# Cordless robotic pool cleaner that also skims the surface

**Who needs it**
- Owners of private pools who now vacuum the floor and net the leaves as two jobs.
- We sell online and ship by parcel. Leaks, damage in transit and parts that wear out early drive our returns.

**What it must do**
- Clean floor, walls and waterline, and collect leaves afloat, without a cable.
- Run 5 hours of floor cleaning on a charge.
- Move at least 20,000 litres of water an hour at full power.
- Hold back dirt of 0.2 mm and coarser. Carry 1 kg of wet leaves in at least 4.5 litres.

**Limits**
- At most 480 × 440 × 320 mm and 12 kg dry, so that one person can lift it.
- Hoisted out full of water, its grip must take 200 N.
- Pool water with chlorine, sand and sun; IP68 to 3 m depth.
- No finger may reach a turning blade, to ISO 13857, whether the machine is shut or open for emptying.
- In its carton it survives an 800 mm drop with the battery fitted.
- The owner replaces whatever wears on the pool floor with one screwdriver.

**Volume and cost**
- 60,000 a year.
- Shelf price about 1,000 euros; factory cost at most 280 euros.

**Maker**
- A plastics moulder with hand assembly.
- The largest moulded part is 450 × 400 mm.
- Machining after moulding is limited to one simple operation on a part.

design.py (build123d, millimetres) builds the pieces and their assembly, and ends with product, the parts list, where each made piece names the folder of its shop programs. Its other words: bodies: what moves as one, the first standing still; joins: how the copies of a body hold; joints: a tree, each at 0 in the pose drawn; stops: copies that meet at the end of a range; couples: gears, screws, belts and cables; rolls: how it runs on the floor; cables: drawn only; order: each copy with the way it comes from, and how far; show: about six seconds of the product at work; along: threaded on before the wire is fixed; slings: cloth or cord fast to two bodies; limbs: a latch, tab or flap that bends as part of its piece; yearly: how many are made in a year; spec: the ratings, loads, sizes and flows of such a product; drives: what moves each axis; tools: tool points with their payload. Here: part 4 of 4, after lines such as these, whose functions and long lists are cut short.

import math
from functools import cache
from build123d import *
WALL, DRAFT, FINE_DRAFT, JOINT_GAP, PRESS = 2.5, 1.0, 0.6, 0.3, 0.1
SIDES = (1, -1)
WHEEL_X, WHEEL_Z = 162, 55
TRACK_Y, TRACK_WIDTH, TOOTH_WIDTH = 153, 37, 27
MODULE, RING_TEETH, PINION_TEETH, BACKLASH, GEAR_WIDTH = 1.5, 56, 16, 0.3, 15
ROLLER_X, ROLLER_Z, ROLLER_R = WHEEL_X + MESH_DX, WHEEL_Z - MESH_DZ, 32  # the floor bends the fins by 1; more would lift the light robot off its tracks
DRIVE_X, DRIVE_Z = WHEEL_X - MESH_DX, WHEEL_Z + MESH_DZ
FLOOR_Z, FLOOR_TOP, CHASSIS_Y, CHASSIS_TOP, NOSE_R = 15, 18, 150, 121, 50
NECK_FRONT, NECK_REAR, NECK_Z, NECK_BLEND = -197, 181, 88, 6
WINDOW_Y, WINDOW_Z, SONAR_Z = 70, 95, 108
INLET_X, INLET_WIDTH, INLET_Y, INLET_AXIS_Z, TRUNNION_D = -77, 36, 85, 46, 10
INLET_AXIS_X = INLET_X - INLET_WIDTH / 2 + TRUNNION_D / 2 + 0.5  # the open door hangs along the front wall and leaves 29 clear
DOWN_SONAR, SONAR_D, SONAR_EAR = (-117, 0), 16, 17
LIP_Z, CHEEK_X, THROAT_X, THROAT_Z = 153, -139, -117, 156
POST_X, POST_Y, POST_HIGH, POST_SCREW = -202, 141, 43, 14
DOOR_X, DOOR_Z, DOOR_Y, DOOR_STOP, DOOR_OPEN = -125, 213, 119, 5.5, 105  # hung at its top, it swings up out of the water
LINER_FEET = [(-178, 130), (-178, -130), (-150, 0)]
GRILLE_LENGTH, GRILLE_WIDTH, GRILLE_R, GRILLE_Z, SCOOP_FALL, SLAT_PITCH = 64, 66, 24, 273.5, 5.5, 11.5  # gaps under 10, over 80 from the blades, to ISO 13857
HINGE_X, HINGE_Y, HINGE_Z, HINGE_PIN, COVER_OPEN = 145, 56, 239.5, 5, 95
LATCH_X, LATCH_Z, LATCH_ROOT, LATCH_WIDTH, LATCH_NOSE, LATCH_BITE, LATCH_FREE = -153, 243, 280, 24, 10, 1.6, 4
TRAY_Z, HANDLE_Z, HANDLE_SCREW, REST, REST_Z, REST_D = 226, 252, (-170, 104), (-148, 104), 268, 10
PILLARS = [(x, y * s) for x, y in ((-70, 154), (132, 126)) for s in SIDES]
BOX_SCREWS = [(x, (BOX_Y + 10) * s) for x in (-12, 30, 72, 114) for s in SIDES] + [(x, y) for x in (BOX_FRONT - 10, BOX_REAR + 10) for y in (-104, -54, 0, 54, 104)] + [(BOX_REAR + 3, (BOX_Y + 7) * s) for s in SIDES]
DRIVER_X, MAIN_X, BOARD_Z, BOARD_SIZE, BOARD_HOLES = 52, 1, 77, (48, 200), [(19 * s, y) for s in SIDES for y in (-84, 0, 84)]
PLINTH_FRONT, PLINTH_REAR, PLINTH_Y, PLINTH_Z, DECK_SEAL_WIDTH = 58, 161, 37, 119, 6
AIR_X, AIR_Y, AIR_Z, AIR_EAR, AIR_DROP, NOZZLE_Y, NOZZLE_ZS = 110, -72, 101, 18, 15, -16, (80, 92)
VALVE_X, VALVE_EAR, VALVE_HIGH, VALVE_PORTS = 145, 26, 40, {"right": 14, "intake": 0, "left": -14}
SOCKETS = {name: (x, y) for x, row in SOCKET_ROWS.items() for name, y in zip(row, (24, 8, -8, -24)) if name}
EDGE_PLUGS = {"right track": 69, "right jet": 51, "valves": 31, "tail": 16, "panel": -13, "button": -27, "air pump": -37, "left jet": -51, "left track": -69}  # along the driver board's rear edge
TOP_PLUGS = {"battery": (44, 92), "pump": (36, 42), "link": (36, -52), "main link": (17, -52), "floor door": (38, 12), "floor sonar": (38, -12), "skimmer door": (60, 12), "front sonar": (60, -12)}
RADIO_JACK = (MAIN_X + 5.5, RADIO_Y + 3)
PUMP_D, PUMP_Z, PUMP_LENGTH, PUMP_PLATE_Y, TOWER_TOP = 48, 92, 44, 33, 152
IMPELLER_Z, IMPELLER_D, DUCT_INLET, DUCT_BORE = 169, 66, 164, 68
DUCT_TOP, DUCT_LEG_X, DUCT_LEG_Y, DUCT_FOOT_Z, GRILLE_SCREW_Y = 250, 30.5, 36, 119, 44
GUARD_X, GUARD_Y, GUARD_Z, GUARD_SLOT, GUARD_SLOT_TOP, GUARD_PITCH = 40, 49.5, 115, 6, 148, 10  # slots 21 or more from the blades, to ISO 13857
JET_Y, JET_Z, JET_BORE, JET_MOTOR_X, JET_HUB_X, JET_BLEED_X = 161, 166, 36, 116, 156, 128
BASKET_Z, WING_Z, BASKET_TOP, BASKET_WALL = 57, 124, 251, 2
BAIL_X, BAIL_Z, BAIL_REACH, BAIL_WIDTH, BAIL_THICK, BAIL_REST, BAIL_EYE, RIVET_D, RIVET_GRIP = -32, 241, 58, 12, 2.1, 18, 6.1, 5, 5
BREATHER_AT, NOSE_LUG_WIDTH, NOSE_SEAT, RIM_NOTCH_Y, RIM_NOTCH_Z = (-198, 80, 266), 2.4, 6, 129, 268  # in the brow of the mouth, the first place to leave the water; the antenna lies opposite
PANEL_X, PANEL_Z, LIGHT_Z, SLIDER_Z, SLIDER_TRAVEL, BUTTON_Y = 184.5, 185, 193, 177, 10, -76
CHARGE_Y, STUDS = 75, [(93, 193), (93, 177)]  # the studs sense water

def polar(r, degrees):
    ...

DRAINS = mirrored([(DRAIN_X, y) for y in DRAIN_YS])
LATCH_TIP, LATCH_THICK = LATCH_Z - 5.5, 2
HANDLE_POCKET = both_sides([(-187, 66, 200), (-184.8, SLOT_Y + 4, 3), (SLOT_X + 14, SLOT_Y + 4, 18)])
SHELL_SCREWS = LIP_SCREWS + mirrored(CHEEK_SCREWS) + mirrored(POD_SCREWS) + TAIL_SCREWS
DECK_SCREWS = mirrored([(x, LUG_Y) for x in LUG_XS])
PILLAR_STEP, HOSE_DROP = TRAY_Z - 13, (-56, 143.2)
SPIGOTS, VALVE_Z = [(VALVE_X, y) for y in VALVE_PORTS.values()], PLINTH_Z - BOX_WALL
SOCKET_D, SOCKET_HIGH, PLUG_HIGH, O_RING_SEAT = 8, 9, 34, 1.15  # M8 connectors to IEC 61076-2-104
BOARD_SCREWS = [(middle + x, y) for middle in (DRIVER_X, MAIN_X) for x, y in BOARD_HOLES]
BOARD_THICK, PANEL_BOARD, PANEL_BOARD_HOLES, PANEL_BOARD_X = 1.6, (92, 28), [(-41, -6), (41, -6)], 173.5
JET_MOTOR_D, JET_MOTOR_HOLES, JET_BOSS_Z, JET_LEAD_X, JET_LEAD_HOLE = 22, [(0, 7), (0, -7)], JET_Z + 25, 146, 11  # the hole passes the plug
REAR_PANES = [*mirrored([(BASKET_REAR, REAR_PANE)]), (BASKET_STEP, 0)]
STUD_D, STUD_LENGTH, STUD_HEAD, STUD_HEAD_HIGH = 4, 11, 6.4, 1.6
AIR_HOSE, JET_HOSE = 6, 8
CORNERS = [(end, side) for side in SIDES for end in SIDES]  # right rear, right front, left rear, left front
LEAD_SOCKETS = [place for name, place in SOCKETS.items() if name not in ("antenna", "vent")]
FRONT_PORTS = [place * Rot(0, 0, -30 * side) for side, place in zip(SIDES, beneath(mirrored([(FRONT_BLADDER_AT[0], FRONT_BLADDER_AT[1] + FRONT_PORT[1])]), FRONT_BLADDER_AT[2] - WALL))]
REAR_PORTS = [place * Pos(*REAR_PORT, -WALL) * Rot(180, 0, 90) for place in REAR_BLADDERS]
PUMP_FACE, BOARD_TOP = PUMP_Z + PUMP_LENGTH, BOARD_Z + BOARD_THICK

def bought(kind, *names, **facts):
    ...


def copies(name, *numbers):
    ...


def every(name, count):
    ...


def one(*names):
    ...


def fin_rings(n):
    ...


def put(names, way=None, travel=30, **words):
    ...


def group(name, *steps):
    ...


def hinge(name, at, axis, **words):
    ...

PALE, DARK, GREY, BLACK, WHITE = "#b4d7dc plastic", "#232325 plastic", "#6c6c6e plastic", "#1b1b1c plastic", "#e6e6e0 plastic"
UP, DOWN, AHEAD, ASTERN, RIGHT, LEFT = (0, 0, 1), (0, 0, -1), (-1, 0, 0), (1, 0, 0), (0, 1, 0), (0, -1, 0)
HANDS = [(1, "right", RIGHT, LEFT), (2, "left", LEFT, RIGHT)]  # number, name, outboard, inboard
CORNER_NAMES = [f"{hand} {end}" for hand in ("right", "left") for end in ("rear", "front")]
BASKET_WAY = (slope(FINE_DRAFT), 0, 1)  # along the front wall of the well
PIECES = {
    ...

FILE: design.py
    **bought("barbed hose elbow for 6 mm bore", "Bleed elbow", "Post elbow", finish=WHITE, material="PP", grams=2),
}
MESHES = every("Side mesh", 2) + one("Front mesh") + every("Rear mesh", len(REAR_PANES))

BODIES = {
    "chassis": one("Chassis"),
    **{f"{name} wheel": [f"Wheel-{n}"] for n, name in enumerate(CORNER_NAMES, 1)},
    **{f"{name} roller": [f"{piece}-{n}" for piece in ("Brush pinion", "Drive plug", "Roller tube", "Idler plug")] + fin_rings(n) for n, name in enumerate(CORNER_NAMES, 1)},
    **{f"{hand} drive pinion": [f"{piece}-{n}" for piece in ("Drive pinion", "Gearmotor shaft", "Pinion screw", "Bearing inner ring")] for n, hand, *_ in HANDS},
    **{f"{hand} jet": [f"{hand.title()} jet rotor-1", f"Jet shaft-{n}", f"Jet rotor screw-{n}"] for n, hand, *_ in HANDS},
    "impeller": one("Impeller", "Pump shaft", "Impeller screw"),
    "skimmer door": one("Skimmer door", "Actuator output"),
    "floor door": ["Floor door-1", "Actuator output-2"],
    "top cover": one("Top cover", "Cover seal") + every("Strap screw", 2),
    "basket": one("Basket", "Basket lid", "Check flap") + MESHES + every("Push rivet", 2),
    "bail": one("Bail"),
    "mode slider": one("Mode slider", "Slider pad", "Slider magnet"),
}

JOINS = [
    *[[f"Track cover-{n}", "Chassis-1", "snap"] for n in (1, 2)],
    *[[f"Drain flap-{n}", "Chassis-1", "snap"] for n in range(1, 5)],
    *[[f"Roller bush-{n}", "Chassis-1", "press"] for n in range(1, 5)],
    *[[f"Lip seal-{n}", f"Seal carrier-{(n + 1) // 2}", "press"] for n in range(1, 7)],
    *[[f"Bearing outer ring-{n}", f"Seal carrier-{n}", "press"] for n in (1, 2)],
    *[[f"Bearing inner ring-{n}", f"Gearmotor shaft-{n}", "glue"] for n in (1, 2)],  # a slip fit, with retaining compound
    *[[f"{end} bladder-{n}", f"{end} cap-{n}", "weld"] for end in ("Front", "Rear") for n in (1, 2)],
    *[[f"Air elbow-{n}", f"Front cap-{n}", "press"] for n in (1, 2)],
    *[[f"Air tee-{n}", f"Rear cap-{n}", "press"] for n in (1, 2)],
    *[[f"Post elbow-{n}", f"Jet post-{n}", "press"] for n in (1, 2)],
    *[[f"Bleed elbow-{n}", f"{hand.title()} jet duct-1", "press"] for n, hand, *_ in HANDS],
    *[[f"{hand.title()} hinge-1", "Upper frame-1", "snap"] for _, hand, *_ in HANDS],
    *[[f"Contact stud-{n}", "Tail panel-1", "press"] for n in (1, 2)],  # knurled shanks, drawn smooth
    *[[f"Push rivet-{n}", "Basket-1" if n < 3 else "Upper frame-1", "snap"] for n in range(1, 5)],
    *[[f"Grommet-{n}", f"{hand.title()} jet duct-1", "press"] for n, hand, *_ in HANDS],
    *[[f"{where} float-{n}", "Upper frame-1", "glue"] for where in ("Front", "Side") for n in (1, 2)],  # rigid closed-cell foam
    *[[mesh, "Basket-1", "weld"] for mesh in MESHES],  # only the wall melts, and sets round the polyester threads
    *[[f"Pinion screw-{n}", f"Gearmotor shaft-{n}", "glue"] for n in (1, 2)],  # thread lock, on every machine screw
    *[[f"Jet rotor screw-{n}", f"Jet shaft-{n}", "glue"] for n in (1, 2)],
    *[[f"Gearmotor screw-{n}", f"Gearmotor-{(n + 3) // 4}", "glue"] for n in range(1, 9)],
    *[[f"Jet motor screw-{n}", f"Jet motor-{(n + 1) // 2}", "glue"] for n in range(1, 5)],
    *[[screw, "Pump motor-1", "glue"] for screw in every("Pump motor screw", 4)],
    [*one("Impeller screw", "Pump shaft"), "glue"],
    [*one("Breather", "Mouth liner"), "press"],
    [*one("Antenna", "Mouth liner"), "press"],
    [*one("Cover seal", "Top cover"), "glue"],
    [*one("Deck seal", "Deck"), "glue"],
    [*one("Gap pad", "Pump motor"), "glue"],
    [*one("Door pin", "Mouth liner"), "press"],
    [*one("Slider magnet", "Mode slider"), "press"],
    [*one("Sensor window", "Chassis"), "glue"],
    [*one("Front sonar", "Sensor window"), "glue"],
    [*one("Pod lid", "Control pod"), "weld"],
    [*one("Basket lid", "Basket"), "snap"],
    [*one("Check flap", "Basket"), "snap"],
]

JOINTS = [
    *[hinge(f"{name} wheel", (WHEEL_X * end, TRACK_Y * side, WHEEL_Z), LEFT) for name, (end, side) in zip(CORNER_NAMES, CORNERS)],
    *[hinge(f"{name} roller", (ROLLER_X * end, TRACK_Y * side, ROLLER_Z), LEFT) for name, (end, side) in zip(CORNER_NAMES, CORNERS)],
    *[hinge(f"{hand} drive pinion", (DRIVE_X, TRACK_Y * out[1], DRIVE_Z), LEFT) for _, hand, out, _ in HANDS],
    *[hinge(f"{hand} jet", (JET_MOTOR_X, JET_Y * out[1], JET_Z), AHEAD) for _, hand, out, _ in HANDS],
    hinge("impeller", (0, 0, IMPELLER_Z), UP),
    hinge("skimmer door", (DOOR_X, 0, DOOR_Z), RIGHT, range=[0, DOOR_OPEN]),
    hinge("floor door", (INLET_AXIS_X, 0, INLET_AXIS_Z), RIGHT, range=[0, 90]),
    hinge("top cover", (HINGE_X, 0, HINGE_Z), RIGHT, range=[0, COVER_OPEN], holds_by="hand", after={"latch": LATCH_FREE}),  # shut, the latch holds it; open, it leans past centre on its straps
    {"name": "basket", "type": "slide", "on": "chassis", "moves": "basket", "at": [INLET_X, 0, BASKET_TOP], "axis": list(BASKET_WAY), "range": [0, 240], "comes_out": True, "holds_by": "hand", "after": {"top cover": COVER_OPEN}},  # in work the shut cover holds it down
    {"name": "bail", "type": "hinge", "on": "basket", "moves": "bail", "at": [BAIL_X, 0, BAIL_Z], "axis": list(RIGHT), "range": [0, 180 - 2 * BAIL_REST], "holds_by": "hand", "after": {"top cover": COVER_OPEN, "basket": 200}},  # at either end it lies on the lid
    {"name": "mode slider", "type": "slide", "on": "chassis", "moves": "mode slider", "at": [PANEL_X, 0, SLIDER_Z], "axis": list(RIGHT), "range": [-SLIDER_TRAVEL, SLIDER_TRAVEL], "holds_by": one("Slider pad", "Control pod")},  # by friction, at either stop or midway
]

GEAR_RATIO = RING_TEETH / PINION_TEETH
COUPLES = [
    *[{"follows": f"{hand} drive pinion", "drive": f"{hand} rear wheel", "ratio": GEAR_RATIO, "between": [f"Drive pinion-{n}", f"Wheel-{2 * n - 1}"]} for n, hand, *_ in HANDS],
    *[{"follows": f"{hand} front wheel", "drive": f"{hand} rear wheel", "ratio": 1, "between": copies("Wheel", 2 * n, 2 * n - 1), "belt": f"Track-{n}"} for n, hand, *_ in HANDS],
    *[{"follows": f"{name} roller", "drive": f"{name} wheel", "ratio": GEAR_RATIO, "between": [f"Brush pinion-{n}", f"Wheel-{n}"]} for n, name in enumerate(CORNER_NAMES, 1)],
]

DRIVES = [
    *[{"joint": f"{hand} rear wheel", "by": [f"Gearmotor-{n}", f"Gearmotor shaft-{n}"], "rated": 2, "peak": 4, "speed": 210} for n, hand, *_ in HANDS],
    *[{"joint": f"{hand} jet", "by": [f"Jet motor-{n}", f"Jet shaft-{n}"], "rated": 0.025, "peak": 0.05, "speed": 21600} for n, hand, *_ in HANDS],
    {"joint": "impeller", "by": one("Pump motor", "Pump shaft"), "rated": 0.25, "peak": 0.35, "speed": 16800},
    *[{"joint": door, "by": [f"Door actuator-{n}", f"Actuator output-{n}"], "rated": 0.4, "peak": 0.8, "speed": 60} for n, door in ((1, "skimmer door"), (2, "floor door"))],
]


def carrier_steps(n, out, inward):
    bearing = [put([f"Bearing outer ring-{n}", f"Bearing inner ring-{n}"], inward)] if n < 3 else []
    build = [put([f"Seal carrier-{n}"]), put([f"Lip seal-{2 * n}"], inward), put([f"Lip seal-{2 * n - 1}"], inward), *bearing, put([f"Carrier O-ring-{n}"], inward)]
    return [group(f"carrier {n}", *build), put([f"@carrier {n}"], out, 50), put(copies("Carrier screw", 2 * n - 1, 2 * n), out)]


def gearmotor_steps(n, hand, out, inward):
    build = [put([f"{hand.title()} motor bracket-1"]), put([f"Gearmotor-{n}", f"Gearmotor shaft-{n}"], inward, 60), put(every("Gearmotor screw", 4 * n)[-4:], out)]
    return [group(f"{hand} gearmotor", *build), put([f"@{hand} gearmotor"], path=[[0, 48 * inward[1], 0], [0, 0, 70]]), *carrier_steps(n, out, inward), put(copies("Bracket screw", 2 * n - 1, 2 * n), UP)]


def roller_steps(n, out, inward):
    rings = fin_rings(n) if out == RIGHT else fin_rings(n)[::-1]
    return group(f"roller {n}", put([f"Roller tube-{n}"]), put([f"Idler plug-{n}"], inward), *(put([fins], out, 130) for fins in rings), put([f"Drive plug-{n}"], out))


def jet_steps(n, hand):
    motor = [put([f"Jet motor-{n}", f"Jet shaft-{n}"]), put([f"{hand.title()} jet rotor-1"], AHEAD), put([f"Jet rotor screw-{n}"], AHEAD)]
    build = [put([f"{hand.title()} jet duct-1"]), group(f"{hand} jet motor", *motor), put([f"@{hand} jet motor"], AHEAD, 130), put(copies("Jet motor screw", 2 * n - 1, 2 * n), ASTERN), put([f"Bleed elbow-{n}", f"Grommet-{n}"], UP)]
    return [group(f"{hand} jet", *build), put([f"@{hand} jet"], UP, 100), put(copies("Jet duct screw", 2 * n - 1, 2 * n), UP)]


def bladder_steps(end, fitting_name, cup_side, port_side):
    build = lambda n: group(f"{end} bladder {n}", put([f"{end} cap-{n}"]), put([f"{end} bladder-{n}"], cup_side), put([f"{fitting_name}-{n}"], port_side))
    return [step for n in (1, 2) for step in (build(n), put([f"@{end} bladder {n}"], UP, 110))]


def track_steps(n, hand, out, inward):
    both = lambda name: copies(name, 2 * n - 1, 2 * n)
    gears = [put(both("Roller bush"), out), put(both("Brush pinion"), out, 50), put([f"Drive pinion-{n}"], out), put([f"Pinion screw-{n}"], out), put(both("Wheel bush"), out, 40)]
    return [*gears, group(f"{hand} track", put([f"Track-{n}"]), put(both("Wheel"), out, 40)), put([f"@{hand} track"], out, 60), put(both("Wheel disc"), out), put(both("Wheel screw"), out), put([f"Track cover-{n}"], out, 60)]


BOX_LID_STEPS = group(
    "box lid", put(one("Box lid")), put(every("Socket O-ring", len(SOCKETS)), UP), put(every("Lid socket", len(LEAD_SOCKETS)) + one("Coax socket", "Box vent"), UP), put(every("Socket nut", len(SOCKETS)), DOWN),
    group("valves", put(one("Valve block")), put(every("Port O-ring", len(SPIGOTS)), UP)), put(["@valves"], DOWN, 50), put(one("Air pump"), DOWN), put(every("Air unit screw", 4), DOWN),
    group("pump motor", put(one("Pump motor", "Pump shaft")), put(one("Gap pad"), UP, 70), put(one("Pump plate"), DOWN), put(every("Pump motor screw", 4), DOWN)),
    put(["@pump motor"], DOWN, 130), put(every("Pump plate screw", 2), DOWN), *carrier_steps(3, UP, DOWN),
)
BOX_STEPS = group(
    "sealed box", put(one("Sealed box")), *gearmotor_steps(*HANDS[0]), *gearmotor_steps(*HANDS[1]),
    put(one("Battery pad"), UP, 90), put(one("Battery"), UP, 90), put(one("Battery clamp"), UP, 60), put(every("Clamp screw", 4), UP),
    put(one("Driver board", "Main board"), UP, 40), put(every("Board screw", len(BOARD_SCREWS)), UP),
    # The lid is held 90 over the box while its leads are plugged in; once shut, the box is tested for leaks by itself
    put(one("Box gasket"), UP), BOX_LID_STEPS, put(["@box lid"], UP, 90), put(every("Lid screw", len(BOX_SCREWS)), UP),
)
TAIL_STEPS = group(
    "tail", put(one("Tail panel")), put(every("Contact stud", len(STUDS)) + one("Button", "Charging socket"), ASTERN), put(every("Panel nut", 2), AHEAD),
    group("slider", put(one("Mode slider")), put(one("Slider magnet"), AHEAD), put(one("Slider pad"), AHEAD)), put(["@slider"], AHEAD),
    group("controls", put(one("Pod lid")), put(one("Interface board"), ASTERN), put(every("Interface screw", 2), ASTERN), put(one("Control pod"), ASTERN)),
    put(["@controls"], AHEAD), put(every("Pod screw", 2), AHEAD),
)
MOUTH_STEPS = group(
    "mouth", put(one("Mouth liner")), put(every("Jet post", 2), UP, 10), put(every("Post screw", 2), DOWN), put(every("Post elbow", 2), DOWN),
    put(one("Skimmer door"), AHEAD, 120), put(one("Door pin"), LEFT), put(one("Door actuator", "Actuator output"), RIGHT, 40), put(copies("Actuator screw", 1, 2), ASTERN),
    put(one("Breather"), RIGHT, 16), put(one("Antenna"), LEFT, 10),
)
UPPER_STEPS = group(
    "upper body", put(one("Deck")), put(one("Deck seal"), DOWN), *jet_steps(*HANDS[0][:2]), *jet_steps(*HANDS[1][:2]),
    put(one("Lower lip"), AHEAD, 60), *(put([f"{hand.title()} {shell}-1"], out, 80) for _, hand, out, _ in HANDS for shell in ("cheek", "pod")),
    TAIL_STEPS, put(["@tail"], ASTERN, 40), put(every("Shell screw", len(SHELL_SCREWS)), UP),
    MOUTH_STEPS, put(["@mouth"], path=[[-0.6, 0, 1], [-1.2, 0, 16], [-8, 0, 0], [0, 0, 100]]), put(every("Liner screw", len(LINER_FEET)), DOWN),
)
ORDER = [
    put(one("Chassis")),
    *[roller_steps(n, *HANDS[n > 2][2:]) for n in range(1, 5)],
    *[group(f"{end} rollers", put([f"Roller support-{n}"]), put([f"@roller {n}"], RIGHT), put([f"@roller {n + 2}"], LEFT)) for n, end in ((1, "rear"), (2, "front"))],
    put(["@rear rollers"], DOWN, 80), put(["@front rollers"], DOWN, 80), put(every("Support screw", 4), DOWN), put(every("Drain flap", len(DRAINS)), DOWN),
    group("floor door", put(one("Floor door")), put(["Door actuator-2", "Actuator output-2"], RIGHT, 40)), put(["@floor door"], UP, 110),
    put(copies("Actuator screw", 3, 4), UP), put(one("Inlet collar", "Floor sonar"), UP, 110), put(every("Collar screw", 4) + every("Sonar screw", 2), UP),
    group("window", put(one("Sensor window")), put(one("Front sonar"), ASTERN)), put(["@window"], UP, 40),
    *bladder_steps("Front", "Air elbow", UP, DOWN), put(every("Cap screw", 4), UP),
    put(one("Trim weight"), UP, 110), BOX_STEPS, put(["@sealed box"], UP, 120), put(every("Box screw", 4), DOWN), put(every("Lead plug", 3), UP),
    put(one("Impeller"), UP), put(one("Impeller screw"), UP), put(one("Pump duct"), UP, 110), put(every("Duct screw", 4), UP, 90), put(one("Grille"), UP), put(every("Grille screw", 2), UP),
    UPPER_STEPS, put(["@upper body"], UP, 200), put(every("Deck screw", len(DECK_SCREWS)), DOWN), put(every("Lead plug", len(LEAD_SOCKETS))[3:] + one("Coax plug"), UP),
    *track_steps(*HANDS[0]), *track_steps(*HANDS[1]),
    *bladder_steps("Rear", "Air tee", DOWN, UP), group("frame", put(one("Upper frame")), put(every("Front float", 2) + every("Side float", 2), DOWN)), put(["@frame"], UP, 110),
    put(every("Frame screw", len(PILLARS)) + every("Cap screw", 8)[4:], UP),
    put(one("Handle"), UP, 40), put(every("Handle screw", 2), UP),
    group("basket", put(one("Basket")), *(put([mesh], UP, 200) for mesh in MESHES), put(one("Check flap"), UP, 200), put(one("Basket lid"), UP), put(one("Bail"), UP), put(["Push rivet-1"], RIGHT), put(["Push rivet-2"], LEFT)),
    put(["@basket"], BASKET_WAY, 240),
    group("straps", put(every("Cover strap", 2)), put(copies("Push rivet", 3, 4), UP, 10)),
    group("top cover", put(one("Top cover")), put(one("Cover seal"), DOWN), put(["@straps"], DOWN), put(every("Strap screw", 2), DOWN), put(one("Right hinge"), RIGHT, 8), put(one("Left hinge"), LEFT, 8)), put(["@top cover"], UP, 60),
]


def lead(d, finish, *corners):
    """A cable or hose along straight runs, bent at each corner on a little over three diameters."""
    points, r = [Vector(c) for c in corners], 3.3 * d
    ways = [(b - a).normalized() for a, b in zip(points, points[1:])]
    stations = [(points[0], ways[0])]
    for corner, a, b in zip(points[1:], ways, ways[1:]):
        run = r * math.tan(math.radians(a.get_angle(b) / 2))
        stations += [(corner - a * run, a), (corner + (b - a).normalized() * (math.hypot(r, run) - r), (a + b).normalized()), (corner + b * run, b)]
    return {"d": d, "finish": finish, "through": [["chassis", list(at), list(way)] for at, way in stations + [(points[-1], ways[-1])]]}


def cable(d, *corners):
    return lead(d, "black rubber", *corners)


def hose(d, *corners):
    return lead(d, "clear", *corners)


def sided(side, *corners):
    return [(x, y * side, z) for x, y, z in corners]


def arm_end(place, size, way=1):
    """The tip of a hose fitting's arm."""
    return (place * Pos((size + 8) * way, 0, size / 2 + 3)).position


def edge_plug(name, x):
    """Out of its plug on the driver board's rear edge, as far as x."""
    return [(at, EDGE_PLUGS[name], PLUG_Z) for at in (DRIVER_X + BOARD_SIZE[0] / 2 - 4, x)]


def top_plug(name, z):
    return [(*TOP_PLUGS[name], level) for level in (BOARD_TOP + 6, z)]


def slack_loop(name, low):
    """From the lane behind the board down into the box, and up to that socket in the lid."""
    return [(LOOP_X, EDGE_PLUGS.get(name, LOOP_YS.get(name)), low), (*SOCKETS[name], low), (*SOCKETS[name], PIGTAIL_Z)]


def over_boards(name, z, *corners):
    """From its plug on the board, through a loop that lies at that level, up to its socket in the lid."""
    return [*top_plug(name, z), *((x, y, z) for x, y in corners), (*SOCKETS[name], z), (*SOCKETS[name], PIGTAIL_Z)]


def plugged(name, z, dx=0, dy=0):
    """Out of its plug on the lid, up to that level."""
    return [(SOCKETS[name][0] + dx, SOCKETS[name][1] + dy, level) for level in (PLINTH_Z + PLUG_HIGH, z)]


def under_wing(name, z, x, y):
    """Over and down between plinth and basket, then out under the basket's wing as far as y."""
    return plugged(name, z) + sided(math.copysign(1, y), (x, 44, z), (x, 44, FLOOR_LANE), (x, abs(y), FLOOR_LANE))


def into_brow(side, end):
    """From beside the mouth, through the notch in the frame, to the lug on that side."""
    x, _, z = BREATHER_AT
    return sided(side, (-150, 133, 234), (-185, RIM_NOTCH_Y, 248), (x + 1, 108, z - 3), (x, end + 6, z), (x, end, z))


# Ways of the cables and hoses
# Every lead between the lid and the boards has a loop of slack. Every wet lead ends in a plug on the lid, so that the box stays shut when a motor or sensor is changed.
# Hoses have a spring clip at each end, the lanes are tied to pillars and ribs, and the terminals on the tail are potted; these are left out
PLUG_Z, PIGTAIL_Z, SPIGOT_TIP, LOOP_X, LOOP_YS = BOARD_TOP + 3, PLINTH_Z - 10, PLINTH_Z + 11, 86, {"skimmer door": 23, "antenna": 40}
FLOOR_LANE, AIR_LANE, TRAY_LANE, LANE_Y = 118.5, 205, TRAY_Z - 1.5, HOSE_DROP[1]
(TEE_X, TEE_Y, TEE_Z), ELBOW_Z = (REAR_PORTS[0] * Pos(0, 0, AIR_HOSE)).position, arm_end(FRONT_PORTS[0], AIR_HOSE).Z
CABLES = [
    # In the box
    *[lead(d, f"{colour} plastic", *[(TOP_PLUGS["battery"][0] + dx, TOP_PLUGS["battery"][1], z) for z in (BOARD_TOP + 9, 97)], (38 + dx, 109, 97), (38 + dx, 109, 65.6)) for d, colour, dx in ((2.6, "red", 3.96), (1.4, "white", 0), (2.6, "black", -3.96))],
    cable(2.8, *top_plug("link", 95), *top_plug("main link", 95)[::-1]),
    cable(4, *top_plug("pump", 99), (35, 88, 99), (8, 88, 99), (*polar(PUMP_D / 2, 70), 99)),
    cable(2, *edge_plug("air pump", LOOP_X), (LOOP_X, -38, 32), (AIR_X - 4, -52, 34), (AIR_X, -58, AIR_Z - AIR_DROP - 13.5)),
    cable(2, *edge_plug("valves", LOOP_X), (LOOP_X, 33, 32), (104, 33, 32), (VALVE_X - 6, 16, 62), (VALVE_X - 6, 16, VALVE_Z - VALVE_HIGH)),
    *[cable(4, *edge_plug(f"{hand} track", 84), *sided(out[1], (97, 70, 67), (116, 70, 67), (DRIVE_X - 15, 70, DRIVE_Z - 5.5))) for _, hand, out, _ in HANDS],
    *[cable(d, *edge_plug(name, LOOP_X), *slack_loop(name, low)) for name, d, low in (("right jet", 2.4, 44), ("left jet", 2.4, 44), ("tail", 3, 46), ("button", 2, 42), ("panel", 2.2, 32))],
    cable(2, *top_plug("skimmer door", 94), (LOOP_X, LOOP_YS["skimmer door"], 94), *slack_loop("skimmer door", 38)),
    cable(1.2, (*RADIO_JACK, BOARD_TOP + 2), (*RADIO_JACK, 91), (LOOP_X, LOOP_YS["antenna"], 91), *slack_loop("antenna", 52)),
    cable(2, *over_boards("floor door", 96, (46, 72), (62, 72))),
    cable(2, *over_boards("floor sonar", 101, (40, -66), (55, -66), (55, -8))),
    cable(2, *over_boards("front sonar", 94, (60, -76), (75, -76))),
    # In the well and the chassis
    cable(3, *under_wing("floor door", 168, 70, 140), (-36, 140, FLOOR_LANE), (-36, 138, INLET_AXIS_Z + 4), (INLET_AXIS_X + 30, 138, INLET_AXIS_Z + 4)),
    cable(3, *under_wing("floor sonar", 178, 78, -142), (-36, -142, FLOOR_LANE), (-36, -140, 46), (DOWN_SONAR[0], -120, 46), (*DOWN_SONAR, 46), (*DOWN_SONAR, FLOOR_Z + 17)),
    cable(3, *under_wing("front sonar", 168, 70, -136), (-44, -136, FLOOR_LANE), (-116, -136, SONAR_Z), (-116, 0, SONAR_Z), (NECK_FRONT + 19.8, 0, SONAR_Z)),
    # In the upper body
    *[cable(4, *plugged(f"{hand} jet", TEE_Z), *sided(out[1], (SOCKETS["right jet"][0], JET_Y, TEE_Z), (JET_LEAD_X, JET_Y, TEE_Z), (JET_LEAD_X, JET_Y, JET_Z + JET_MOTOR_D / 2))) for _, hand, out, _ in HANDS],
    cable(3, *plugged("skimmer door", TEE_Z), (101, LANE_Y, TEE_Z), (DOOR_X + 10, LANE_Y, TEE_Z)),
    cable(2, *plugged("antenna", TRAY_LANE), *[(x, y, TRAY_LANE) for x, y in ((94, 40), (94, 140), (-124, 140))], *into_brow(1, BREATHER_AT[1] - NOSE_LUG_WIDTH + NOSE_SEAT + 2)),
    cable(3.4, *plugged("panel", PANEL_Z), (135, -8, PANEL_Z), (150, 0, PANEL_Z), (PANEL_BOARD_X, 0, PANEL_Z)),
    *[cable(3, *plugged(name, 164, dx), *sided(side, (155, 7, 164), (172, 28, 152), (172, abs(y), 152), (172, abs(y), PANEL_Z - 5))) for name, side, dx, y in (("tail", 1, 1, CHARGE_Y), ("button", -1, 0, BUTTON_Y))],
    *[lead(1.6, "white plastic", *plugged("tail", z, -1.6, dy), (158, 8 + dy, z), (164, 30, z), (164, y, z), (PANEL_X + WALL - STUD_LENGTH, y, z)) for (y, z), dy in zip(STUDS, SIDES)],
    # Air: pump and valves, and from the ports on the lid to the breather and to the rear and front chamber of each side
    *[hose(5, (VALVE_X - 17, NOZZLE_Y, z), (AIR_X, NOZZLE_Y, z), (AIR_X, AIR_Y + 30, z)) for z in NOZZLE_ZS],
    hose(AIR_HOSE, *[(VALVE_X, VALVE_PORTS["intake"], z) for z in (SPIGOT_TIP, 160)], *[(x, y, TEE_Z) for x, y in ((98, 0), (98, -LANE_Y), (-118, -LANE_Y))], *into_brow(-1, BREATHER_AT[1] - NOSE_LUG_WIDTH + NOSE_SEAT + 7)),
    *[hose(AIR_HOSE, *[(VALVE_X, VALVE_PORTS[hand], z) for z in (SPIGOT_TIP, TEE_Z)], *sided(out[1], (TEE_X, 48, TEE_Z), (TEE_X, TEE_Y - 14, TEE_Z))) for _, hand, out, _ in HANDS],
    *[hose(AIR_HOSE, *sided(side, (TEE_X, TEE_Y + 14, TEE_Z), (TEE_X, 106, TEE_Z), (TEE_X + 6, LANE_Y, AIR_LANE), (*HOSE_DROP, AIR_LANE), (*HOSE_DROP, ELBOW_Z)), (port * Pos(58, 0, AIR_HOSE)).position, arm_end(port, AIR_HOSE)) for side, port in zip(SIDES, FRONT_PORTS)],
    # Water from each jet's duct to its post
    *[hose(JET_HOSE, *sided(side, (JET_BLEED_X - 16, JET_Y, JET_BOSS_Z + 7), (90, JET_Y, JET_BOSS_Z + 7), (55, 174, 203.5), (-40, 174, 203.5), (-76, 174, 143), (-132, 174, 143), (-168, POST_Y, LIP_Z - 13), (POST_X + 16, POST_Y, LIP_Z - 13))) for side in SIDES],
]

product = {
    "name": "Cordless robotic pool cleaner with surface skimming",
    "yearly": 60000,
    "pieces": PIECES,
    "bodies": BODIES,
    "joins": JOINS,
    "joints": JOINTS,
    "couples": COUPLES,
    "limbs": [{"name": "latch", "of": "Top cover-1", "box": [[LATCH_X - 1, -LATCH_WIDTH / 2 - 1, LATCH_TIP - 1], [LATCH_X + 4, LATCH_WIDTH / 2 + 1, LATCH_ROOT]], "at": [LATCH_X + LATCH_THICK / 2, 0, LATCH_ROOT], "axis": list(LEFT), "range": [0, LATCH_FREE]}],
    "slings": [[f"Cover strap-{n}", "chassis", "top cover"] for n in (1, 2)],
    "stops": [
        {"joint": "top cover", "at": 0, "between": one("Top cover", "Handle")},
        {"joint": "basket", "at": 0, "between": one("Basket", "Inlet collar")},
        *[{"joint": "mode slider", "at": SLIDER_TRAVEL * side, "between": one("Mode slider", "Tail panel")} for side in SIDES],
    ],
    # The wheels are sprockets: they roll on the inside of the tracks, and only the tracks touch the floor
    "rolls": {"along": list(AHEAD), "wheels": [[f"{name} wheel", f"Wheel-{n}"] for n, name in enumerate(CORNER_NAMES, 1)]},
    "drives": DRIVES,
    "tools": [{"on": "Basket-1", "at": [INLET_X, 0, BASKET_Z + BASKET_WALL], "payload_kg": 1}],
    # Rails: battery 21.6 V (25.2 V full), fused at 10 A; motor rail 21.6 V 8 A behind a MOSFET, which the button and the controller open;
    # 5 V 3 A from the step-down converter, which is off (20 uA) unless the button, the controller or the charger holds it on; the doors' 5 V behind a MOSFET that follows the motor rail;
    # 3.3 V from a regulator (0.8 A) on the driver board and a converter (2 A) on the main board;
    # charging 25.2 V 2.6 A from the keyed socket, through a 4 A fuse, a diode and a MOSFET that the controller turns on only while the pack's thermistor reads 0 to 45 C.
    # Pump motor (4.2 A, peak 6), gearmotors (0.85 A, peak 1.7) and jet motors (0.7 A, peak 1.4): motor rail, speed and tacho lines to their own drivers, one 4 mm cable each.
    # Air pump (0.17 A) and valves (0.08 A each): a low-side MOSFET and a diode each. Door actuators (0.6 A, peak 1.2) and sonars: 5 V and one signal, one 3 mm cable each.
    # Light bar and mode switches: 5 V, one 3.4 mm cable. Button (3 mm cable): switches on, and stops every drive. Water electrodes (1.6 mm wires): an input of the controller.
    # Main board: 5 V and a serial link; its radio has a coaxial cable to the antenna in the brow.
    "cables": CABLES,
    "order": ORDER,
    "show": [
        {"move": {"floor door": 90, "impeller": 720}, "seconds": 0.8},
        {"move": {"roll": 300, "impeller": 2880}, "seconds": 2, "steady": True},
        {"move": {"floor door": 0, "skimmer door": DOOR_OPEN, "impeller": 4320, "right jet": 1440, "left jet": -1440}, "seconds": 1.5},
        {"move": {"skimmer door": 0, "latch": LATCH_FREE}, "seconds": 0.5},
        {"move": {"top cover": COVER_OPEN}, "seconds": 1},
        {"move": {"bail": 90 - BAIL_REST}, "seconds": 0.4},
        {"move": {"basket": 200}, "seconds": 1},
    ],
    "spec": {
        "size": [434, 396, 285], "grams": 10400, "volts": 21.6, "watts": 43, "ip": 68, "run_hours": 5, "depth_m": 3,
        "loads": [{"on": "Handle-1", "newtons": 200, "way": list(AHEAD), "at": [HANDLE_POCKET[0][0], 0, HANDLE_Z + 12]}],  # hoisted full of water
        # The pressure is that of a pump against a blocked outlet
        "flows": [{"of": "water", "bar": 0.1, "in": [GUARD_X + 6, GUARD_PITCH / 2, GUARD_SLOT_TOP - 12], "out": [0, SLAT_PITCH / 2, DUCT_TOP + 12]}, *[{"of": "water", "bar": 0.1, "in": [60, JET_Y * side, JET_Z], "out": [172, JET_Y * side, JET_Z]} for side in SIDES]],
    },
}
